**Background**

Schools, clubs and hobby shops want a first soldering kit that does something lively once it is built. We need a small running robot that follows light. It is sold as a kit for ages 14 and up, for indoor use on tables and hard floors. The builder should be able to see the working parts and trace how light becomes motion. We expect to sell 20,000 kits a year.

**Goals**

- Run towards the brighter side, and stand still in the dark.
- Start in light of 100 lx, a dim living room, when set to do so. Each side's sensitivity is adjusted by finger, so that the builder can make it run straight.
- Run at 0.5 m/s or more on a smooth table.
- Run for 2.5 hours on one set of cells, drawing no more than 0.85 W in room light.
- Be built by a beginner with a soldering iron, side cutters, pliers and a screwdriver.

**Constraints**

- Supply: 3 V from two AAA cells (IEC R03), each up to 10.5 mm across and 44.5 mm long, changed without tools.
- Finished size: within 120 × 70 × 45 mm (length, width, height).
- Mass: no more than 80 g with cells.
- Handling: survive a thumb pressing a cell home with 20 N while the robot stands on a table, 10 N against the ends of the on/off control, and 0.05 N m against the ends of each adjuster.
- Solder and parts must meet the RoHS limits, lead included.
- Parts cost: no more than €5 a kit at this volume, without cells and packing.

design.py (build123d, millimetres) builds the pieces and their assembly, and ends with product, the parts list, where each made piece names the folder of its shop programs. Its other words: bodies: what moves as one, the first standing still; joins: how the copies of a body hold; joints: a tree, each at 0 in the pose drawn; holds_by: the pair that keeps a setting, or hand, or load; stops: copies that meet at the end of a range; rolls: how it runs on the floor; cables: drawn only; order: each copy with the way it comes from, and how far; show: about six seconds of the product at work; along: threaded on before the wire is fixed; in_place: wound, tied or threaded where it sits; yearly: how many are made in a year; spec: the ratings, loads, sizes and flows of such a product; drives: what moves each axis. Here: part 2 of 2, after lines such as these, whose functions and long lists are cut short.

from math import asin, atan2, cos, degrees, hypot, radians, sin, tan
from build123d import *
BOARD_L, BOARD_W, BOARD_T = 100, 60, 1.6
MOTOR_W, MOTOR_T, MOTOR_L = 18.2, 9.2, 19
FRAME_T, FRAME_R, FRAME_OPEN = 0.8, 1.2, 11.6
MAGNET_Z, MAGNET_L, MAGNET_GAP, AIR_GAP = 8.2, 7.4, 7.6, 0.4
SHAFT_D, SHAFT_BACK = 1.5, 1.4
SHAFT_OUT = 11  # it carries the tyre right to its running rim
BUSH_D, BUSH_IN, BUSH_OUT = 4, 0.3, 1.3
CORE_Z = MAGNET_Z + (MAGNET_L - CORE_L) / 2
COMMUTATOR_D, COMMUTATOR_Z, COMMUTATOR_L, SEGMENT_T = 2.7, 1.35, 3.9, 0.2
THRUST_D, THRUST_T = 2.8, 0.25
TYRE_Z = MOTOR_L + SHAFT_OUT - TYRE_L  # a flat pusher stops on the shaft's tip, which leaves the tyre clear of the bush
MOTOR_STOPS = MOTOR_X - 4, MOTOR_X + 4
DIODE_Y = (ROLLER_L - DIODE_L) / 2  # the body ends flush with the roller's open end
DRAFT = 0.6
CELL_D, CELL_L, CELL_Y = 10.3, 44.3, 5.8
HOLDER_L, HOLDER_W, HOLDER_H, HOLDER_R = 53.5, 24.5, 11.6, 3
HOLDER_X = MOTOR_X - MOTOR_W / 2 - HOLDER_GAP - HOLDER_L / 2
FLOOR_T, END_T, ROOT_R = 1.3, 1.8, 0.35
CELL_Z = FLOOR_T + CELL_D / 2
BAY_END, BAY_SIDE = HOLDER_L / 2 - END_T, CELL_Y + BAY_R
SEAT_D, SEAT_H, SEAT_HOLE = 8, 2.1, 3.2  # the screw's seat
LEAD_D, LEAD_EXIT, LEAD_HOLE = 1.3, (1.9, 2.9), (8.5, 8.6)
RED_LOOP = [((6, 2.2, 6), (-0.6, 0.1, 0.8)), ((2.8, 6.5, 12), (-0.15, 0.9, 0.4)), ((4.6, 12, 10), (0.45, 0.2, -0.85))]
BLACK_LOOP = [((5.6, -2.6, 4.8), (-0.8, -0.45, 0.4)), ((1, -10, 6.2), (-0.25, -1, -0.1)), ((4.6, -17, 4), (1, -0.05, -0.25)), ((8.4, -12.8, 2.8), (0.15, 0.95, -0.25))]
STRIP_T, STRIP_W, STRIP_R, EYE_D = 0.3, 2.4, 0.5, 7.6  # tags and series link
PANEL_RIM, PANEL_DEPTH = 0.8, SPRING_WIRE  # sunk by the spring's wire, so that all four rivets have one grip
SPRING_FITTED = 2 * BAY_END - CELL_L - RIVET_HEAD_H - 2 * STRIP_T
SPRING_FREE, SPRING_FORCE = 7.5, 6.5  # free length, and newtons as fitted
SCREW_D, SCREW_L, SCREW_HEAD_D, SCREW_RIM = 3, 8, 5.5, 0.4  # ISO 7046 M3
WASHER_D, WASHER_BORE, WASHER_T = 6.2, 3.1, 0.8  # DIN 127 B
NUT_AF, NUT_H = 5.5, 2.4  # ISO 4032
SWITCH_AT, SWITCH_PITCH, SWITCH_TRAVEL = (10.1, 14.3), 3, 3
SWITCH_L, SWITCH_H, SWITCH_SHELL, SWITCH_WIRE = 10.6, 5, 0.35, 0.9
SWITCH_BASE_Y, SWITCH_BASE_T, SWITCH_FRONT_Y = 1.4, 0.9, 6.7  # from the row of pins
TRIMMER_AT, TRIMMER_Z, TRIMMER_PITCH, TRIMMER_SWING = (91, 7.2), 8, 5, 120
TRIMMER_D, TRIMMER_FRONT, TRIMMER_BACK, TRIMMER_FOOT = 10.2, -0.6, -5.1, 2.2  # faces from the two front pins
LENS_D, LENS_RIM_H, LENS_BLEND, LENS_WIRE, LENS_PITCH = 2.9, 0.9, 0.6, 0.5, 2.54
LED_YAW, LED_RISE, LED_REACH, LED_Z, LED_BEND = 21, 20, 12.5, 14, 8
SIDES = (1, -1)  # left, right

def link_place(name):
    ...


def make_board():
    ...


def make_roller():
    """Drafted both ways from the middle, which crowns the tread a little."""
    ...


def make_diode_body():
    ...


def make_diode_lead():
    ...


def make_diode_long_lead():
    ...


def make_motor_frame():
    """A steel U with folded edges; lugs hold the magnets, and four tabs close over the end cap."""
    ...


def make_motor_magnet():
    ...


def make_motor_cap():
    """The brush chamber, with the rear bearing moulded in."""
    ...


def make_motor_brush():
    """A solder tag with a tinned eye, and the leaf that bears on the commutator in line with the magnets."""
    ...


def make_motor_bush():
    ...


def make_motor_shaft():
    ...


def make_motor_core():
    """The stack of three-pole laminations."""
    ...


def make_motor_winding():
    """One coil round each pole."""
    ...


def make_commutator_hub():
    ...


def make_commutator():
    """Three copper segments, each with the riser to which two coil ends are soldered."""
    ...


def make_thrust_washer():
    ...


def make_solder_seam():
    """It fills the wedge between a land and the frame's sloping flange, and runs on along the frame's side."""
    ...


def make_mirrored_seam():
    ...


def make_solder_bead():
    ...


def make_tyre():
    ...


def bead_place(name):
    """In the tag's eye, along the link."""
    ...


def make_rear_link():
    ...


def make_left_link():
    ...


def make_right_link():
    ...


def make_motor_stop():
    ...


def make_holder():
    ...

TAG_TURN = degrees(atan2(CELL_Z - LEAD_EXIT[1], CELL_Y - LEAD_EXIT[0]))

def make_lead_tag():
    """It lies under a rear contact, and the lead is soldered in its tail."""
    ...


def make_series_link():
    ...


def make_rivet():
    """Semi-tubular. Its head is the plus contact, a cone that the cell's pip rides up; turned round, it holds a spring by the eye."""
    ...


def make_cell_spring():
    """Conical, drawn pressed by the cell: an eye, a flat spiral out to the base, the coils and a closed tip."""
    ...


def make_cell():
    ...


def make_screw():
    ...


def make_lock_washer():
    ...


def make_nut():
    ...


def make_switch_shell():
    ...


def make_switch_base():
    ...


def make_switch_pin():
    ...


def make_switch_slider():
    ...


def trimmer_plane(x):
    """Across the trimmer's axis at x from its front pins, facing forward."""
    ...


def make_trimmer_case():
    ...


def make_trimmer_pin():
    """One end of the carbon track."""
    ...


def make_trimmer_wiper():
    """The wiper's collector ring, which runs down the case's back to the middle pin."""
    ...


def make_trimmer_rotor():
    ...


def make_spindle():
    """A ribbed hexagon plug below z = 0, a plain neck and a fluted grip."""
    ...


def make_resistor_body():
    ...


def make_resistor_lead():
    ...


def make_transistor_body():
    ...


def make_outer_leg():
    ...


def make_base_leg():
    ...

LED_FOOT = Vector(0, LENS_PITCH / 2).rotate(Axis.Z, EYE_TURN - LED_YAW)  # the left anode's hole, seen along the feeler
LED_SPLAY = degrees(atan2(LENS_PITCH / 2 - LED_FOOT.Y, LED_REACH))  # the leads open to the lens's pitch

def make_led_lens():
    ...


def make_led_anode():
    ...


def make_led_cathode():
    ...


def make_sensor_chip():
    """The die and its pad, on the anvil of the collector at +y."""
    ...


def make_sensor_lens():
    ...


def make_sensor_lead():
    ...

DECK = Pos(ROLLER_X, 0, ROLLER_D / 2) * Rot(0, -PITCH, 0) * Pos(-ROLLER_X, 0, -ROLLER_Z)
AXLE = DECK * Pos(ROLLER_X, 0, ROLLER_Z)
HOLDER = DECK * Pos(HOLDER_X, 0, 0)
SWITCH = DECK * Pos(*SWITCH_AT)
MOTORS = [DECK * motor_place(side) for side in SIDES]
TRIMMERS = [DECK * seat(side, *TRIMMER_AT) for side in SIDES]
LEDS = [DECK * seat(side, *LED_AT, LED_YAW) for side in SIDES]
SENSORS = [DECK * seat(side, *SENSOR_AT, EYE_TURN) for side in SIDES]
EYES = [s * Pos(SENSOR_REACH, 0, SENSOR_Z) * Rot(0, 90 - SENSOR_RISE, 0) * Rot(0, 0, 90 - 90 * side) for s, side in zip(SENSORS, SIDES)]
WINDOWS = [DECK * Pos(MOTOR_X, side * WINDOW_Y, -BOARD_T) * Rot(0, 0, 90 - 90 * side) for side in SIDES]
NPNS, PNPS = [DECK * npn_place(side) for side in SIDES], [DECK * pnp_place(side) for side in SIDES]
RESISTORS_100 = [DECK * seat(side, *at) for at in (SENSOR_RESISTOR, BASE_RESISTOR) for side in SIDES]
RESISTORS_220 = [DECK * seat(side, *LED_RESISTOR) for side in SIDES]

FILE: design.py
# The inner faces of the holder's rear and front walls, at the cells' height: the plus contact lies at +x, the spring at -x.
WALLS = [HOLDER * Rot(0, 0, turn) * Pos(-BAY_END, 0, CELL_Z) * Rot(0, -DRAFT, 0) * Plane.YZ.location for turn in (0, 180)]


def point(place, *at):
    return list((place * Pos(*at)).position)


def way(place, *along):
    return list((place * Pos(*along)).position - place.position)


def copies(n, pieces):
    """The copies in the nth unit of a kind (the left one comes first), from the number of each piece in one unit."""
    return [f"{name}-{each * (n - 1) + k + 1}" for name, each in pieces.items() for k in range(each)]


def part_of(unit, material, finish, grams, **more):
    return {"bought": unit, "material": material, "finish": finish, "grams": grams, **more}


def supply_lead(side, finish, loop):
    """From its tag through the holder's rear wall, round a loop of places and headings, and down into its hole."""
    tag, wall = [((x, side * LEAD_EXIT[0], LEAD_EXIT[1]), (-1, 0, 0)) for x in (HOLDER_X - BAY_END, HOLDER_X - HOLDER_L / 2 - 0.5)]
    hole = (LEAD_HOLE[0], side * LEAD_HOLE[1], 0), (0.2, -0.5 * side, -0.85)
    return {"d": LEAD_D, "finish": finish, "through": [["chassis", point(DECK, *at), way(DECK, *to)] for at, to in (tag, wall, *loop, hole)]}


MOTOR = f"open-frame DC motor 3 V, 18 x 9 x 19, shaft {SHAFT_D} x {SHAFT_OUT}, 9000 rpm free, 0.2 mN m at 0.1 A, stall 0.3 A"
CELL_HOLDER = f"battery holder 2 x AAA, {HOLDER_L} x {HOLDER_W} x {HOLDER_H}, central screw hole, leads, 3 V, springs {SPRING_FREE} free and {SPRING_FORCE} N as fitted"
SLIDE_SWITCH = "slide switch SPDT, right angle, 10.6 x 5, 3 mm travel, 1 A"
TRIMMER = "trimmer potentiometer 10 k, 10 mm, upright"
DIODE, R100, R220 = "rectifier diode 1N4007, DO-41", "carbon film resistor 100 ohm 0.25 W", "carbon film resistor 220 ohm 0.25 W"
NPN, PNP = "transistor BC547, TO-92", "transistor BC327, TO-92"
RED_LED, PHOTOCELL = "LED 3 mm red, 2 V 20 mA", "phototransistor TEPT4400, NPN, clear 3 mm lens, visible light, 0.2 mA at 100 lx"
TINNED = "copper", "tin"
UP, DOWN, AHEAD, ASTERN = way(DECK, 0, 0, 1), way(DECK, 0, 0, -1), way(DECK, 1, 0, 0), way(DECK, -1, 0, 0)
BOTH = ((1, "left"), (2, "right"))
STATOR = {"Motor frame": 1, "Motor magnet": 2, "Motor end cap": 1, "Motor brush": 2, "Motor bush": 1}
ARMATURE = {"Motor shaft": 1, "Motor core": 1, "Motor winding": 1, "Commutator hub": 1, "Commutator": 1, "Thrust washer": 2}
HOLDER_PARTS = {"Holder": 1, "Lead tag": 2, "Series link": 1, "Contact rivet": 4, "Cell spring": 2}
SEAMS = {"Solder seam": 1, "Mirrored solder seam": 1}
TAG_LINKS = {"left rear": "Rear link-1", "left": "Left link-1", "right": "Right link-1", "right rear": "Rear link-2"}  # in the order of the motors' tags
ON_DECK = [  # what is put in from above, lowest first: how many, the pieces of its body, its leads
    (4, {"Resistor 100": 1}, {"Resistor 100 lead": 2}),
    (2, {"Resistor 220": 1}, {"Resistor 220 lead": 2}),
    (2, {}, {"Motor stop": 1}),
    (1, {"Switch shell": 1, "Switch base": 1, "Switch slider": 1}, {"Switch pin": 3}),
    (2, {"Light sensor": 1, "Sensor chip": 1}, {"Sensor collector": 1, "Sensor emitter": 1}),
    (2, {"NPN transistor": 1}, {"NPN outer leg": 2, "NPN base leg": 1}),
    (2, {"PNP transistor": 1}, {"PNP outer leg": 2, "PNP base leg": 1}),
    (2, {"Trimmer case": 1, "Trimmer rotor": 1}, {"Trimmer pin": 2, "Trimmer wiper": 1}),
    (2, {"LED": 1}, {"LED anode": 1, "LED cathode": 1}),
]

if __name__ == "__main__":
    frame, magnet, cap, brush, bush = make_motor_frame(), make_motor_magnet(), make_motor_cap(), make_motor_brush(), make_motor_bush()
    shaft, core, winding, thrust = make_motor_shaft(), make_motor_core(), make_motor_winding(), make_thrust_washer()
    hub, commutator, tyre, rear_link, stop = make_commutator_hub(), make_commutator(), make_tyre(), make_rear_link(), make_motor_stop()
    seam, mirrored_seam, bead, chip = make_solder_seam(), make_mirrored_seam(), make_solder_bead(), make_sensor_chip()
    lead_tag, rivet, spring, cell = make_lead_tag(), make_rivet(), make_cell_spring(), make_cell()
    case, pin, wiper, rotor, spindle = make_trimmer_case(), make_trimmer_pin(), make_trimmer_wiper(), make_trimmer_rotor(), make_spindle()
    resistor, resistor_lead, switch_pin = make_resistor_body(), make_resistor_lead(), make_switch_pin()
    transistor, outer_leg, base_leg = make_transistor_body(), make_outer_leg(), make_base_leg()
    led, anode, cathode, sensor, sensor_lead = make_led_lens(), make_led_anode(), make_led_cathode(), make_sensor_lens(), make_sensor_lead()
    both_ways = (Rot(0, 0, 0), Rot(0, 0, 180))
    cell_foot = BAY_END - STRIP_T - SPRING_FITTED
    thrust_z = (COMMUTATOR_Z - THRUST_T, MOTOR_L - FRAME_T - BUSH_IN - THRUST_T - 0.1)
    assembly = Compound(children=[
        DECK * Pos(0, 0, -BOARD_T) * make_board(),  # Board-1
        AXLE * Rot(90, 0, 0) * make_roller(),  # Roller-1
        AXLE * Pos(0, DIODE_Y, 0) * make_diode_body(),  # Diode-1
        AXLE * make_diode_lead(),  # Diode lead-1
        AXLE * Rot(0, 0, 180) * make_diode_long_lead(),  # Diode long lead-1
        *[m * frame for m in MOTORS],  # Motor frame
        *[m * Pos(0, 0, MAGNET_Z) * turn * magnet for m in MOTORS for turn in both_ways],  # Motor magnet
        *[m * cap for m in MOTORS],  # Motor end cap
        *[m * turn * brush for m in MOTORS for turn in both_ways],  # Motor brush
        *[m * Pos(0, 0, MOTOR_L) * bush for m in MOTORS],  # Motor bush
        *[m * shaft for m in MOTORS],  # Motor shaft
        *[m * Pos(0, 0, CORE_Z) * core for m in MOTORS],  # Motor core
        *[m * Pos(0, 0, CORE_Z) * winding for m in MOTORS],  # Motor winding
        *[m * Pos(0, 0, COMMUTATOR_Z) * hub for m in MOTORS],  # Commutator hub
        *[m * Pos(0, 0, COMMUTATOR_Z) * commutator for m in MOTORS],  # Commutator
        *[m * Pos(0, 0, z) * thrust for m in MOTORS for z in thrust_z],  # Thrust washer
        *[m * Pos(0, 0, TYRE_Z) * tyre for m in MOTORS],  # Tyre
        *[w * seam for w in WINDOWS],  # Solder seam
        *[w * mirrored_seam for w in WINDOWS],  # Mirrored solder seam
        *[DECK * link_place(name) * rear_link for name in ("left rear", "right rear")],  # Rear link
        DECK * link_place("left") * make_left_link(),  # Left link-1
        DECK * link_place("right") * make_right_link(),  # Right link-1
        *[DECK * Pos(x, 0) * stop for x in MOTOR_STOPS],  # Motor stop
        *[DECK * bead_place(name) * bead for name in TAG_LINKS],  # Solder bead
        HOLDER * make_holder(),  # Holder-1
        WALLS[0] * Pos(CELL_Y, 0) * Rot(0, 0, 180 + TAG_TURN) * lead_tag,  # Lead tag-1
        WALLS[0] * Pos(-CELL_Y, 0) * Rot(0, 0, -TAG_TURN) * lead_tag,  # Lead tag-2
        WALLS[1] * make_series_link(),  # Series link-1
        *[w * Pos(-CELL_Y, 0, STRIP_T) * spring for w in WALLS],  # Cell spring
        *[w * Pos(CELL_Y, 0, STRIP_T) * rivet for w in WALLS],  # Contact rivet
        *[w * Pos(-CELL_Y, 0, PANEL_DEPTH - END_T) * Rot(180, 0, 0) * rivet for w in WALLS],  # Contact rivet
        *[HOLDER * Pos(side * cell_foot, side * CELL_Y, CELL_Z) * Rot(0, -90 * side, 0) * cell for side in SIDES],  # Cell
        HOLDER * Pos(0, 0, SEAT_H) * make_screw(),  # Screw-1
        HOLDER * Pos(0, 0, -BOARD_T - WASHER_T) * make_lock_washer(),  # Lock washer-1
        HOLDER * Pos(0, 0, -BOARD_T - WASHER_T - NUT_H) * make_nut(),  # Nut-1
        SWITCH * make_switch_shell(),  # Switch shell-1
        SWITCH * make_switch_base(),  # Switch base-1
        *[SWITCH * Pos(k * SWITCH_PITCH, 0) * switch_pin for k in (1, 0, -1)],  # Switch pin
        SWITCH * Pos(-SWITCH_TRAVEL / 2, 0, 0) * make_switch_slider(),  # Switch slider-1
        *[t * case for t in TRIMMERS],  # Trimmer case
        *[t * Pos(0, side * TRIMMER_PITCH / 2) * pin for t in TRIMMERS for side in SIDES],  # Trimmer pin
        *[t * wiper for t in TRIMMERS],  # Trimmer wiper
        *[t * rotor for t in TRIMMERS],  # Trimmer rotor
        *[t * trimmer_plane(TRIMMER_FRONT).location * spindle for t in TRIMMERS],  # Spindle
        *[r * resistor for r in RESISTORS_100],  # Resistor 100
        *[r * turn * resistor_lead for r in RESISTORS_100 for turn in both_ways],  # Resistor 100 lead
        *[r * resistor for r in RESISTORS_220],  # Resistor 220
        *[r * turn * resistor_lead for r in RESISTORS_220 for turn in both_ways],  # Resistor 220 lead
        *[q * transistor for q in NPNS],  # NPN transistor
        *[q * turn * outer_leg for q in NPNS for turn in both_ways],  # NPN outer leg
        *[q * base_leg for q in NPNS],  # NPN base leg
        *[q * transistor for q in PNPS],  # PNP transistor
        *[q * turn * outer_leg for q in PNPS for turn in both_ways],  # PNP outer leg
        *[q * base_leg for q in PNPS],  # PNP base leg
        *[d * Pos(LED_REACH, 0, LED_Z) * Rot(0, 90 - LED_RISE, 0) * led for d in LEDS],  # LED
        *[d * Pos(LED_FOOT.X, side * LED_FOOT.Y) * Rot(0, 0, side * LED_SPLAY) * anode for d, side in zip(LEDS, SIDES)],  # LED anode
        *[d * Pos(-LED_FOOT.X, -side * LED_FOOT.Y) * Rot(0, 0, -side * LED_SPLAY) * cathode for d, side in zip(LEDS, SIDES)],  # LED cathode
        *[e * sensor for e in EYES],  # Light sensor
        *[e * chip for e in EYES],  # Sensor chip
        *[s * Pos(0, side * LENS_PITCH / 2) * sensor_lead for s, side in zip(SENSORS, SIDES)],  # Sensor collector
        *[s * Pos(0, -side * LENS_PITCH / 2) * sensor_lead for s, side in zip(SENSORS, SIDES)],  # Sensor emitter
    ])

product = {
    "name": "Running Microbug, light-seeking robot kit",
    "yearly": 20000,
    "pieces": {
        "Board": {"folder": "board", "material": "FR4", "finish": "#e4d024 mask"},
        "Roller": {"folder": "roller", "material": "acetal (POM)", "finish": "#2c2c2e plastic"},
        "Spindle": {"folder": "spindle", "material": "PA6-GF30", "finish": "#2c2c2e plastic"},
        "Tyre": {"folder": "tyre", "material": "rubber EPDM", "finish": "black rubber"},
        "Rear link": {"folder": "rear_link", "material": "copper", "finish": "tin"},
        "Left link": {"folder": "left_link", "material": "copper", "finish": "tin"},
        "Right link": {"folder": "right_link", "material": "copper", "finish": "tin"},
        "Motor stop": {"folder": "motor_stop", "material": "copper", "finish": "tin"},
        "Motor frame": part_of(MOTOR, "steel", "tin", 3.9),
        "Motor magnet": part_of(MOTOR, "ferrite", "#3a3836 paint", 1.1),
        "Motor end cap": part_of(MOTOR, "PA6", "white plastic", 0.5),
        "Motor brush": part_of(MOTOR, "phosphor bronze", "tin", 0.05, flexible=True),
        "Motor bush": part_of(MOTOR, "sintered bronze", "bronze", 0.12),
        "Motor shaft": part_of(MOTOR, "hardened steel", "steel", 0.44),
        "Motor core": part_of(MOTOR, "electrical steel", "#7d7b76 paint", 1.4),
        "Motor winding": part_of(MOTOR, "copper", "copper", 0.9),
        "Commutator hub": part_of(MOTOR, "PA6", "white plastic", 0.03),
        "Commutator": part_of(MOTOR, "copper", "copper", 0.07),
        "Thrust washer": part_of(MOTOR, "PA6", "white plastic", 0.002),
        "Solder seam": part_of("solder Sn99Cu1, seam", "tin", "tin", 0.21),
        "Mirrored solder seam": part_of("solder Sn99Cu1, mirrored seam", "tin", "tin", 0.21),
        "Solder bead": part_of("solder Sn99Cu1, bead", "tin", "tin", 0.02),
        "Holder": part_of(CELL_HOLDER, "PP", "black plastic", 2.8),
        "Lead tag": part_of(CELL_HOLDER, "brass", "nickel", 0.12),
        "Series link": part_of(CELL_HOLDER, "brass", "nickel", 0.24),
        "Contact rivet": part_of(CELL_HOLDER, "brass", "nickel", 0.12),
        "Cell spring": part_of(CELL_HOLDER, "spring steel", "nickel", 0.18, flexible=True),
        "Cell": {"bought": "CELL AAA", "finish": "#d9d9dc paint", "grams": 11.5},
        "Screw": part_of("countersunk screw ISO 7046 M3x8", "steel", "zinc steel", 0.6,
                         threads=[{"male": True, "d": SCREW_D, "pitch": 0.5, "from": [0, 0, -2], "to": [0, 0, -SCREW_L]}]),
        "Lock washer": part_of("spring lock washer M3, DIN 127 B, 3.1 x 6.2 x 0.8", "zinc steel", "zinc steel", 0.11),
        "Nut": {"bought": "ISO4032 M3", "finish": "zinc steel"},
        "Switch shell": part_of(SLIDE_SWITCH, "steel", "#55504c paint", 0.45),
        "Switch base": part_of(SLIDE_SWITCH, "phenolic laminate", "#a9713f plastic", 0.06),
        "Switch pin": part_of(SLIDE_SWITCH, "brass", "tin", 0.03),
        "Switch slider": part_of(SLIDE_SWITCH, "acetal (POM)", "black plastic", 0.15),
        "Trimmer case": part_of(TRIMMER, "PA6", "black plastic", 0.4),
        "Trimmer pin": part_of(TRIMMER, "brass", "tin", 0.03),
        "Trimmer wiper": part_of(TRIMMER, "brass", "tin", 0.11),
        "Trimmer rotor": part_of(TRIMMER, "PA6", "white plastic", 0.08),
        "Diode": part_of(DIODE, "epoxy", "black plastic", 0.1),
        "Diode lead": part_of(DIODE, *TINNED, 0.022),
        "Diode long lead": part_of(DIODE, *TINNED, 0.048),
        "Resistor 100": part_of(R100, "ceramic", "#e3b48c paint", 0.08),
        "Resistor 100 lead": part_of(R100, *TINNED, 0.012),
        "Resistor 220": part_of(R220, "ceramic", "#e3b48c paint", 0.08),
        "Resistor 220 lead": part_of(R220, *TINNED, 0.012),
        "NPN transistor": part_of(NPN, "epoxy", "black plastic", 0.13),
        "NPN outer leg": part_of(NPN, *TINNED, 0.01),
        "NPN base leg": part_of(NPN, *TINNED, 0.01),
        "PNP transistor": part_of(PNP, "epoxy", "black plastic", 0.13),
        "PNP outer leg": part_of(PNP, *TINNED, 0.01),
        "PNP base leg": part_of(PNP, *TINNED, 0.01),
        "LED": part_of(RED_LED, "epoxy", "#d81e28 plastic", 0.05),
        "LED anode": part_of(RED_LED, *TINNED, 0.04),
        "LED cathode": part_of(RED_LED, *TINNED, 0.04),
        "Light sensor": part_of(PHOTOCELL, "epoxy", "clear", 0.04),
        "Sensor chip": part_of(PHOTOCELL, "silicon", "#3a3836 paint", 0.001),
        "Sensor collector": part_of(PHOTOCELL, *TINNED, 0.015),
        "Sensor emitter": part_of(PHOTOCELL, *TINNED, 0.015),
    },
    "bodies": {
        "chassis": ["Board-1"],
        **{f"{hand} rotor": [*copies(n, ARMATURE), f"Tyre-{n}"] for n, hand in BOTH},
        "roller": ["Roller-1"],
        **{f"{hand} knob": [f"Trimmer rotor-{n}", f"Spindle-{n}"] for n, hand in BOTH},
        "slider": ["Switch slider-1"],
    },
    "joins": [
        *[[wire, "Board-1", "solder"] for count, body, leads in ON_DECK for n in range(1, count + 1) for wire in copies(n, leads)],
        *[[copy, "Board-1", "solder"] for copy in ("Diode lead-1", "Diode long lead-1", "Motor frame-1", "Motor frame-2", *TAG_LINKS.values())],
        *[[seam, end, "solder"] for n in (1, 2) for seam in copies(n, SEAMS) for end in (f"Motor frame-{n}", "Board-1")],
        *[[f"Solder bead-{n}", end, "solder"] for n, link in enumerate(TAG_LINKS.values(), 1) for end in (link, f"Motor brush-{n}")],
        *[[f"Tyre-{n}", f"Motor shaft-{n}", "press"] for n in (1, 2)],  # the rubber is stretched over the shaft
        *[[f"Spindle-{n}", f"Trimmer rotor-{n}", "press"] for n in (1, 2)],
        *[[f"Cell-{n}", "Holder-1", "snap"] for n in (1, 2)],
    ],
    "joints": [
        *[{"name": f"{hand} drive", "type": "hinge", "on": "chassis", "moves": f"{hand} rotor",
           "at": point(MOTORS[n - 1], 0, 0, MOTOR_L), "axis": way(MOTORS[n - 1], 0, 0, SIDES[n - 1])} for n, hand in BOTH],
        {"name": "tail roller", "type": "hinge", "on": "chassis", "moves": "roller", "at": point(AXLE, 0, 0, 0), "axis": [0, 1, 0]},
        # The wiper's friction and the end stops lie inside each trimmer, and the detent inside the switch
        *[{"name": f"{hand} trimmer", "type": "hinge", "on": "chassis", "moves": f"{hand} knob", "at": point(TRIMMERS[n - 1], TRIMMER_FRONT, 0, TRIMMER_Z),
           "axis": ASTERN, "range": [-TRIMMER_SWING, TRIMMER_SWING], "holds_by": [f"Trimmer rotor-{n}", f"Trimmer case-{n}"]} for n, hand in BOTH],
        {"name": "switch", "type": "slide", "on": "chassis", "moves": "slider", "at": point(SWITCH, 0, SWITCH_FRONT_Y, SWITCH_H / 2),
         "axis": AHEAD, "range": [0, SWITCH_TRAVEL], "holds_by": ["Switch slider-1", "Switch shell-1"]},
    ],
    "stops": [{"joint": "switch", "at": end, "between": ["Switch slider-1", "Switch shell-1"]} for end in (0, SWITCH_TRAVEL)],
    # Direct drive, on the 2.8 V that a transistor passes: 0.2 mN m at 6,000 rpm is 0.13 N at each tyre's rim, and 0.9 m/s before slip.
    "drives": [{"joint": f"{hand} drive", "by": [f"Motor frame-{n}", f"Motor shaft-{n}"], "rated": 0.0002, "peak": 0.0007, "speed": 36000} for n, hand in BOTH],
    "rolls": {"along": [1, 0, 0], "wheels": [["left drive", "Tyre-1"], ["right drive", "Tyre-2"], ["tail roller", "Roller-1"]]},
    # One rail: 3 V from two AAA cells in series, 0.28 A running and 0.65 A at most with both motors stalled; alkaline cells this small take no fuse.
    # Red lead: plus contact to J1.1 and on to the slide switch SW1, which cuts everything. Black lead: spring contact to J1.2, ground.
    # Left motor M1: driven by Q2 (0.8 A) through the left link, returned through a rear link; the right sensor Q5 and trimmer RV1 set it through Q1.
    # Right motor M2: driven by Q4 through the right link, returned through a rear link; the left sensor Q6 and trimmer RV2 set it through Q3.
    # A sensor's emitter current raises 0.6 V on its trimmer from 60 lx at mid-turn, and from 30 lx fully clockwise; both trimmers work the same way.
    # Each LED takes 5 mA from its channel's motor line. Sensors, LEDs and trimmers stand on their own leads; there is no brake, encoder or fan.
    "cables": [
        supply_lead(1, "#d8385a plastic", RED_LOOP),
        supply_lead(-1, "black plastic", BLACK_LOOP),
    ],
    "order": [
        {"put": ["Board-1"]},
        {"group": "tail", "steps": [{"put": ["Diode-1", "Diode lead-1", "Diode long lead-1"]}, {"put": ["Roller-1"], "along": "Diode long lead-1"}]},
        {"put": ["@tail"], "from": DOWN, "travel": 10},
        *[{"put": copies(n, body | leads), "from": UP, "travel": 20} for count, body, leads in ON_DECK for n in range(1, count + 1)],
        {"put": ["Spindle-1", "Spindle-2"], "from": AHEAD, "travel": 15},  # a thumb behind the rotor keeps the force off the trimmer's legs
        # Each motor slides in until its end cap meets the two wire stops. A pinch of its shaft's tip towards the board
        # leans it on both edges of its window until the first seam has set.
        *[step for n, hand in BOTH for step in (
            {"put": copies(n, STATOR | ARMATURE), "from": way(MOTORS[n - 1], 0, 0, 1), "travel": 25},
            {"put": copies(n, SEAMS), "in_place": "poured"},  # melted in with an iron
            {"put": [f"Tyre-{n}"], "from": way(MOTORS[n - 1], 0, 0, 1), "travel": 10})],
        *[{"put": copies(n, {"Solder bead": 2}), "from": way(MOTORS[n - 1], 0, 1, 0), "travel": 15} for n, hand in BOTH],
        *[{"put": [link], "in_place": "threaded"} for link in TAG_LINKS.values()],  # through the tag's eye, then the foot into its hole
        {"put": copies(1, HOLDER_PARTS), "from": UP, "travel": 20},  # square against both motor frames
        {"put": ["Screw-1"], "from": UP, "travel": 25},
        {"put": ["Lock washer-1"], "from": DOWN, "travel": 10},
        {"put": ["Nut-1"], "from": DOWN, "travel": 10},  # 0.1 N m, until the washer lies flat: 170 N, or 11 MPa on the holder's seat
        *[{"put": [f"Cell-{n}"], "from": UP, "travel": 15} for n in (1, 2)],
    ],
    "show": [
        {"move": {"switch": SWITCH_TRAVEL}, "seconds": 0.6},
        {"move": {f"{hand} trimmer": TRIMMER_SWING for n, hand in BOTH}, "seconds": 1.2},
        {"light": True, "seconds": 0.4},
        {"move": {"roll": 120}, "seconds": 3.4, "steady": True},
        {"move": {"switch": 0}, "seconds": 0.4},
        {"light": False, "seconds": 0.2},
    ],
    "spec": {
        "size": [BOARD_L, BOARD_W, None], "grams": 69, "volts": 3, "watts": 0.85, "run_hours": 2.5,
        "loads": [  # the cell springs on the end walls, a thumb that presses a cell home, and fingers against the controls' stops
            *[{"on": f"Contact rivet-{n}", "newtons": SPRING_FORCE, "way": ASTERN if n % 2 else AHEAD} for n in (1, 2, 3, 4)],
            {"on": "Cell-1", "newtons": 20, "way": DOWN},
            {"joint": "switch", "newtons": 10},
            *[{"joint": f"{hand} trimmer", "newton_metres": 0.05} for n, hand in BOTH],
        ],
    },
}
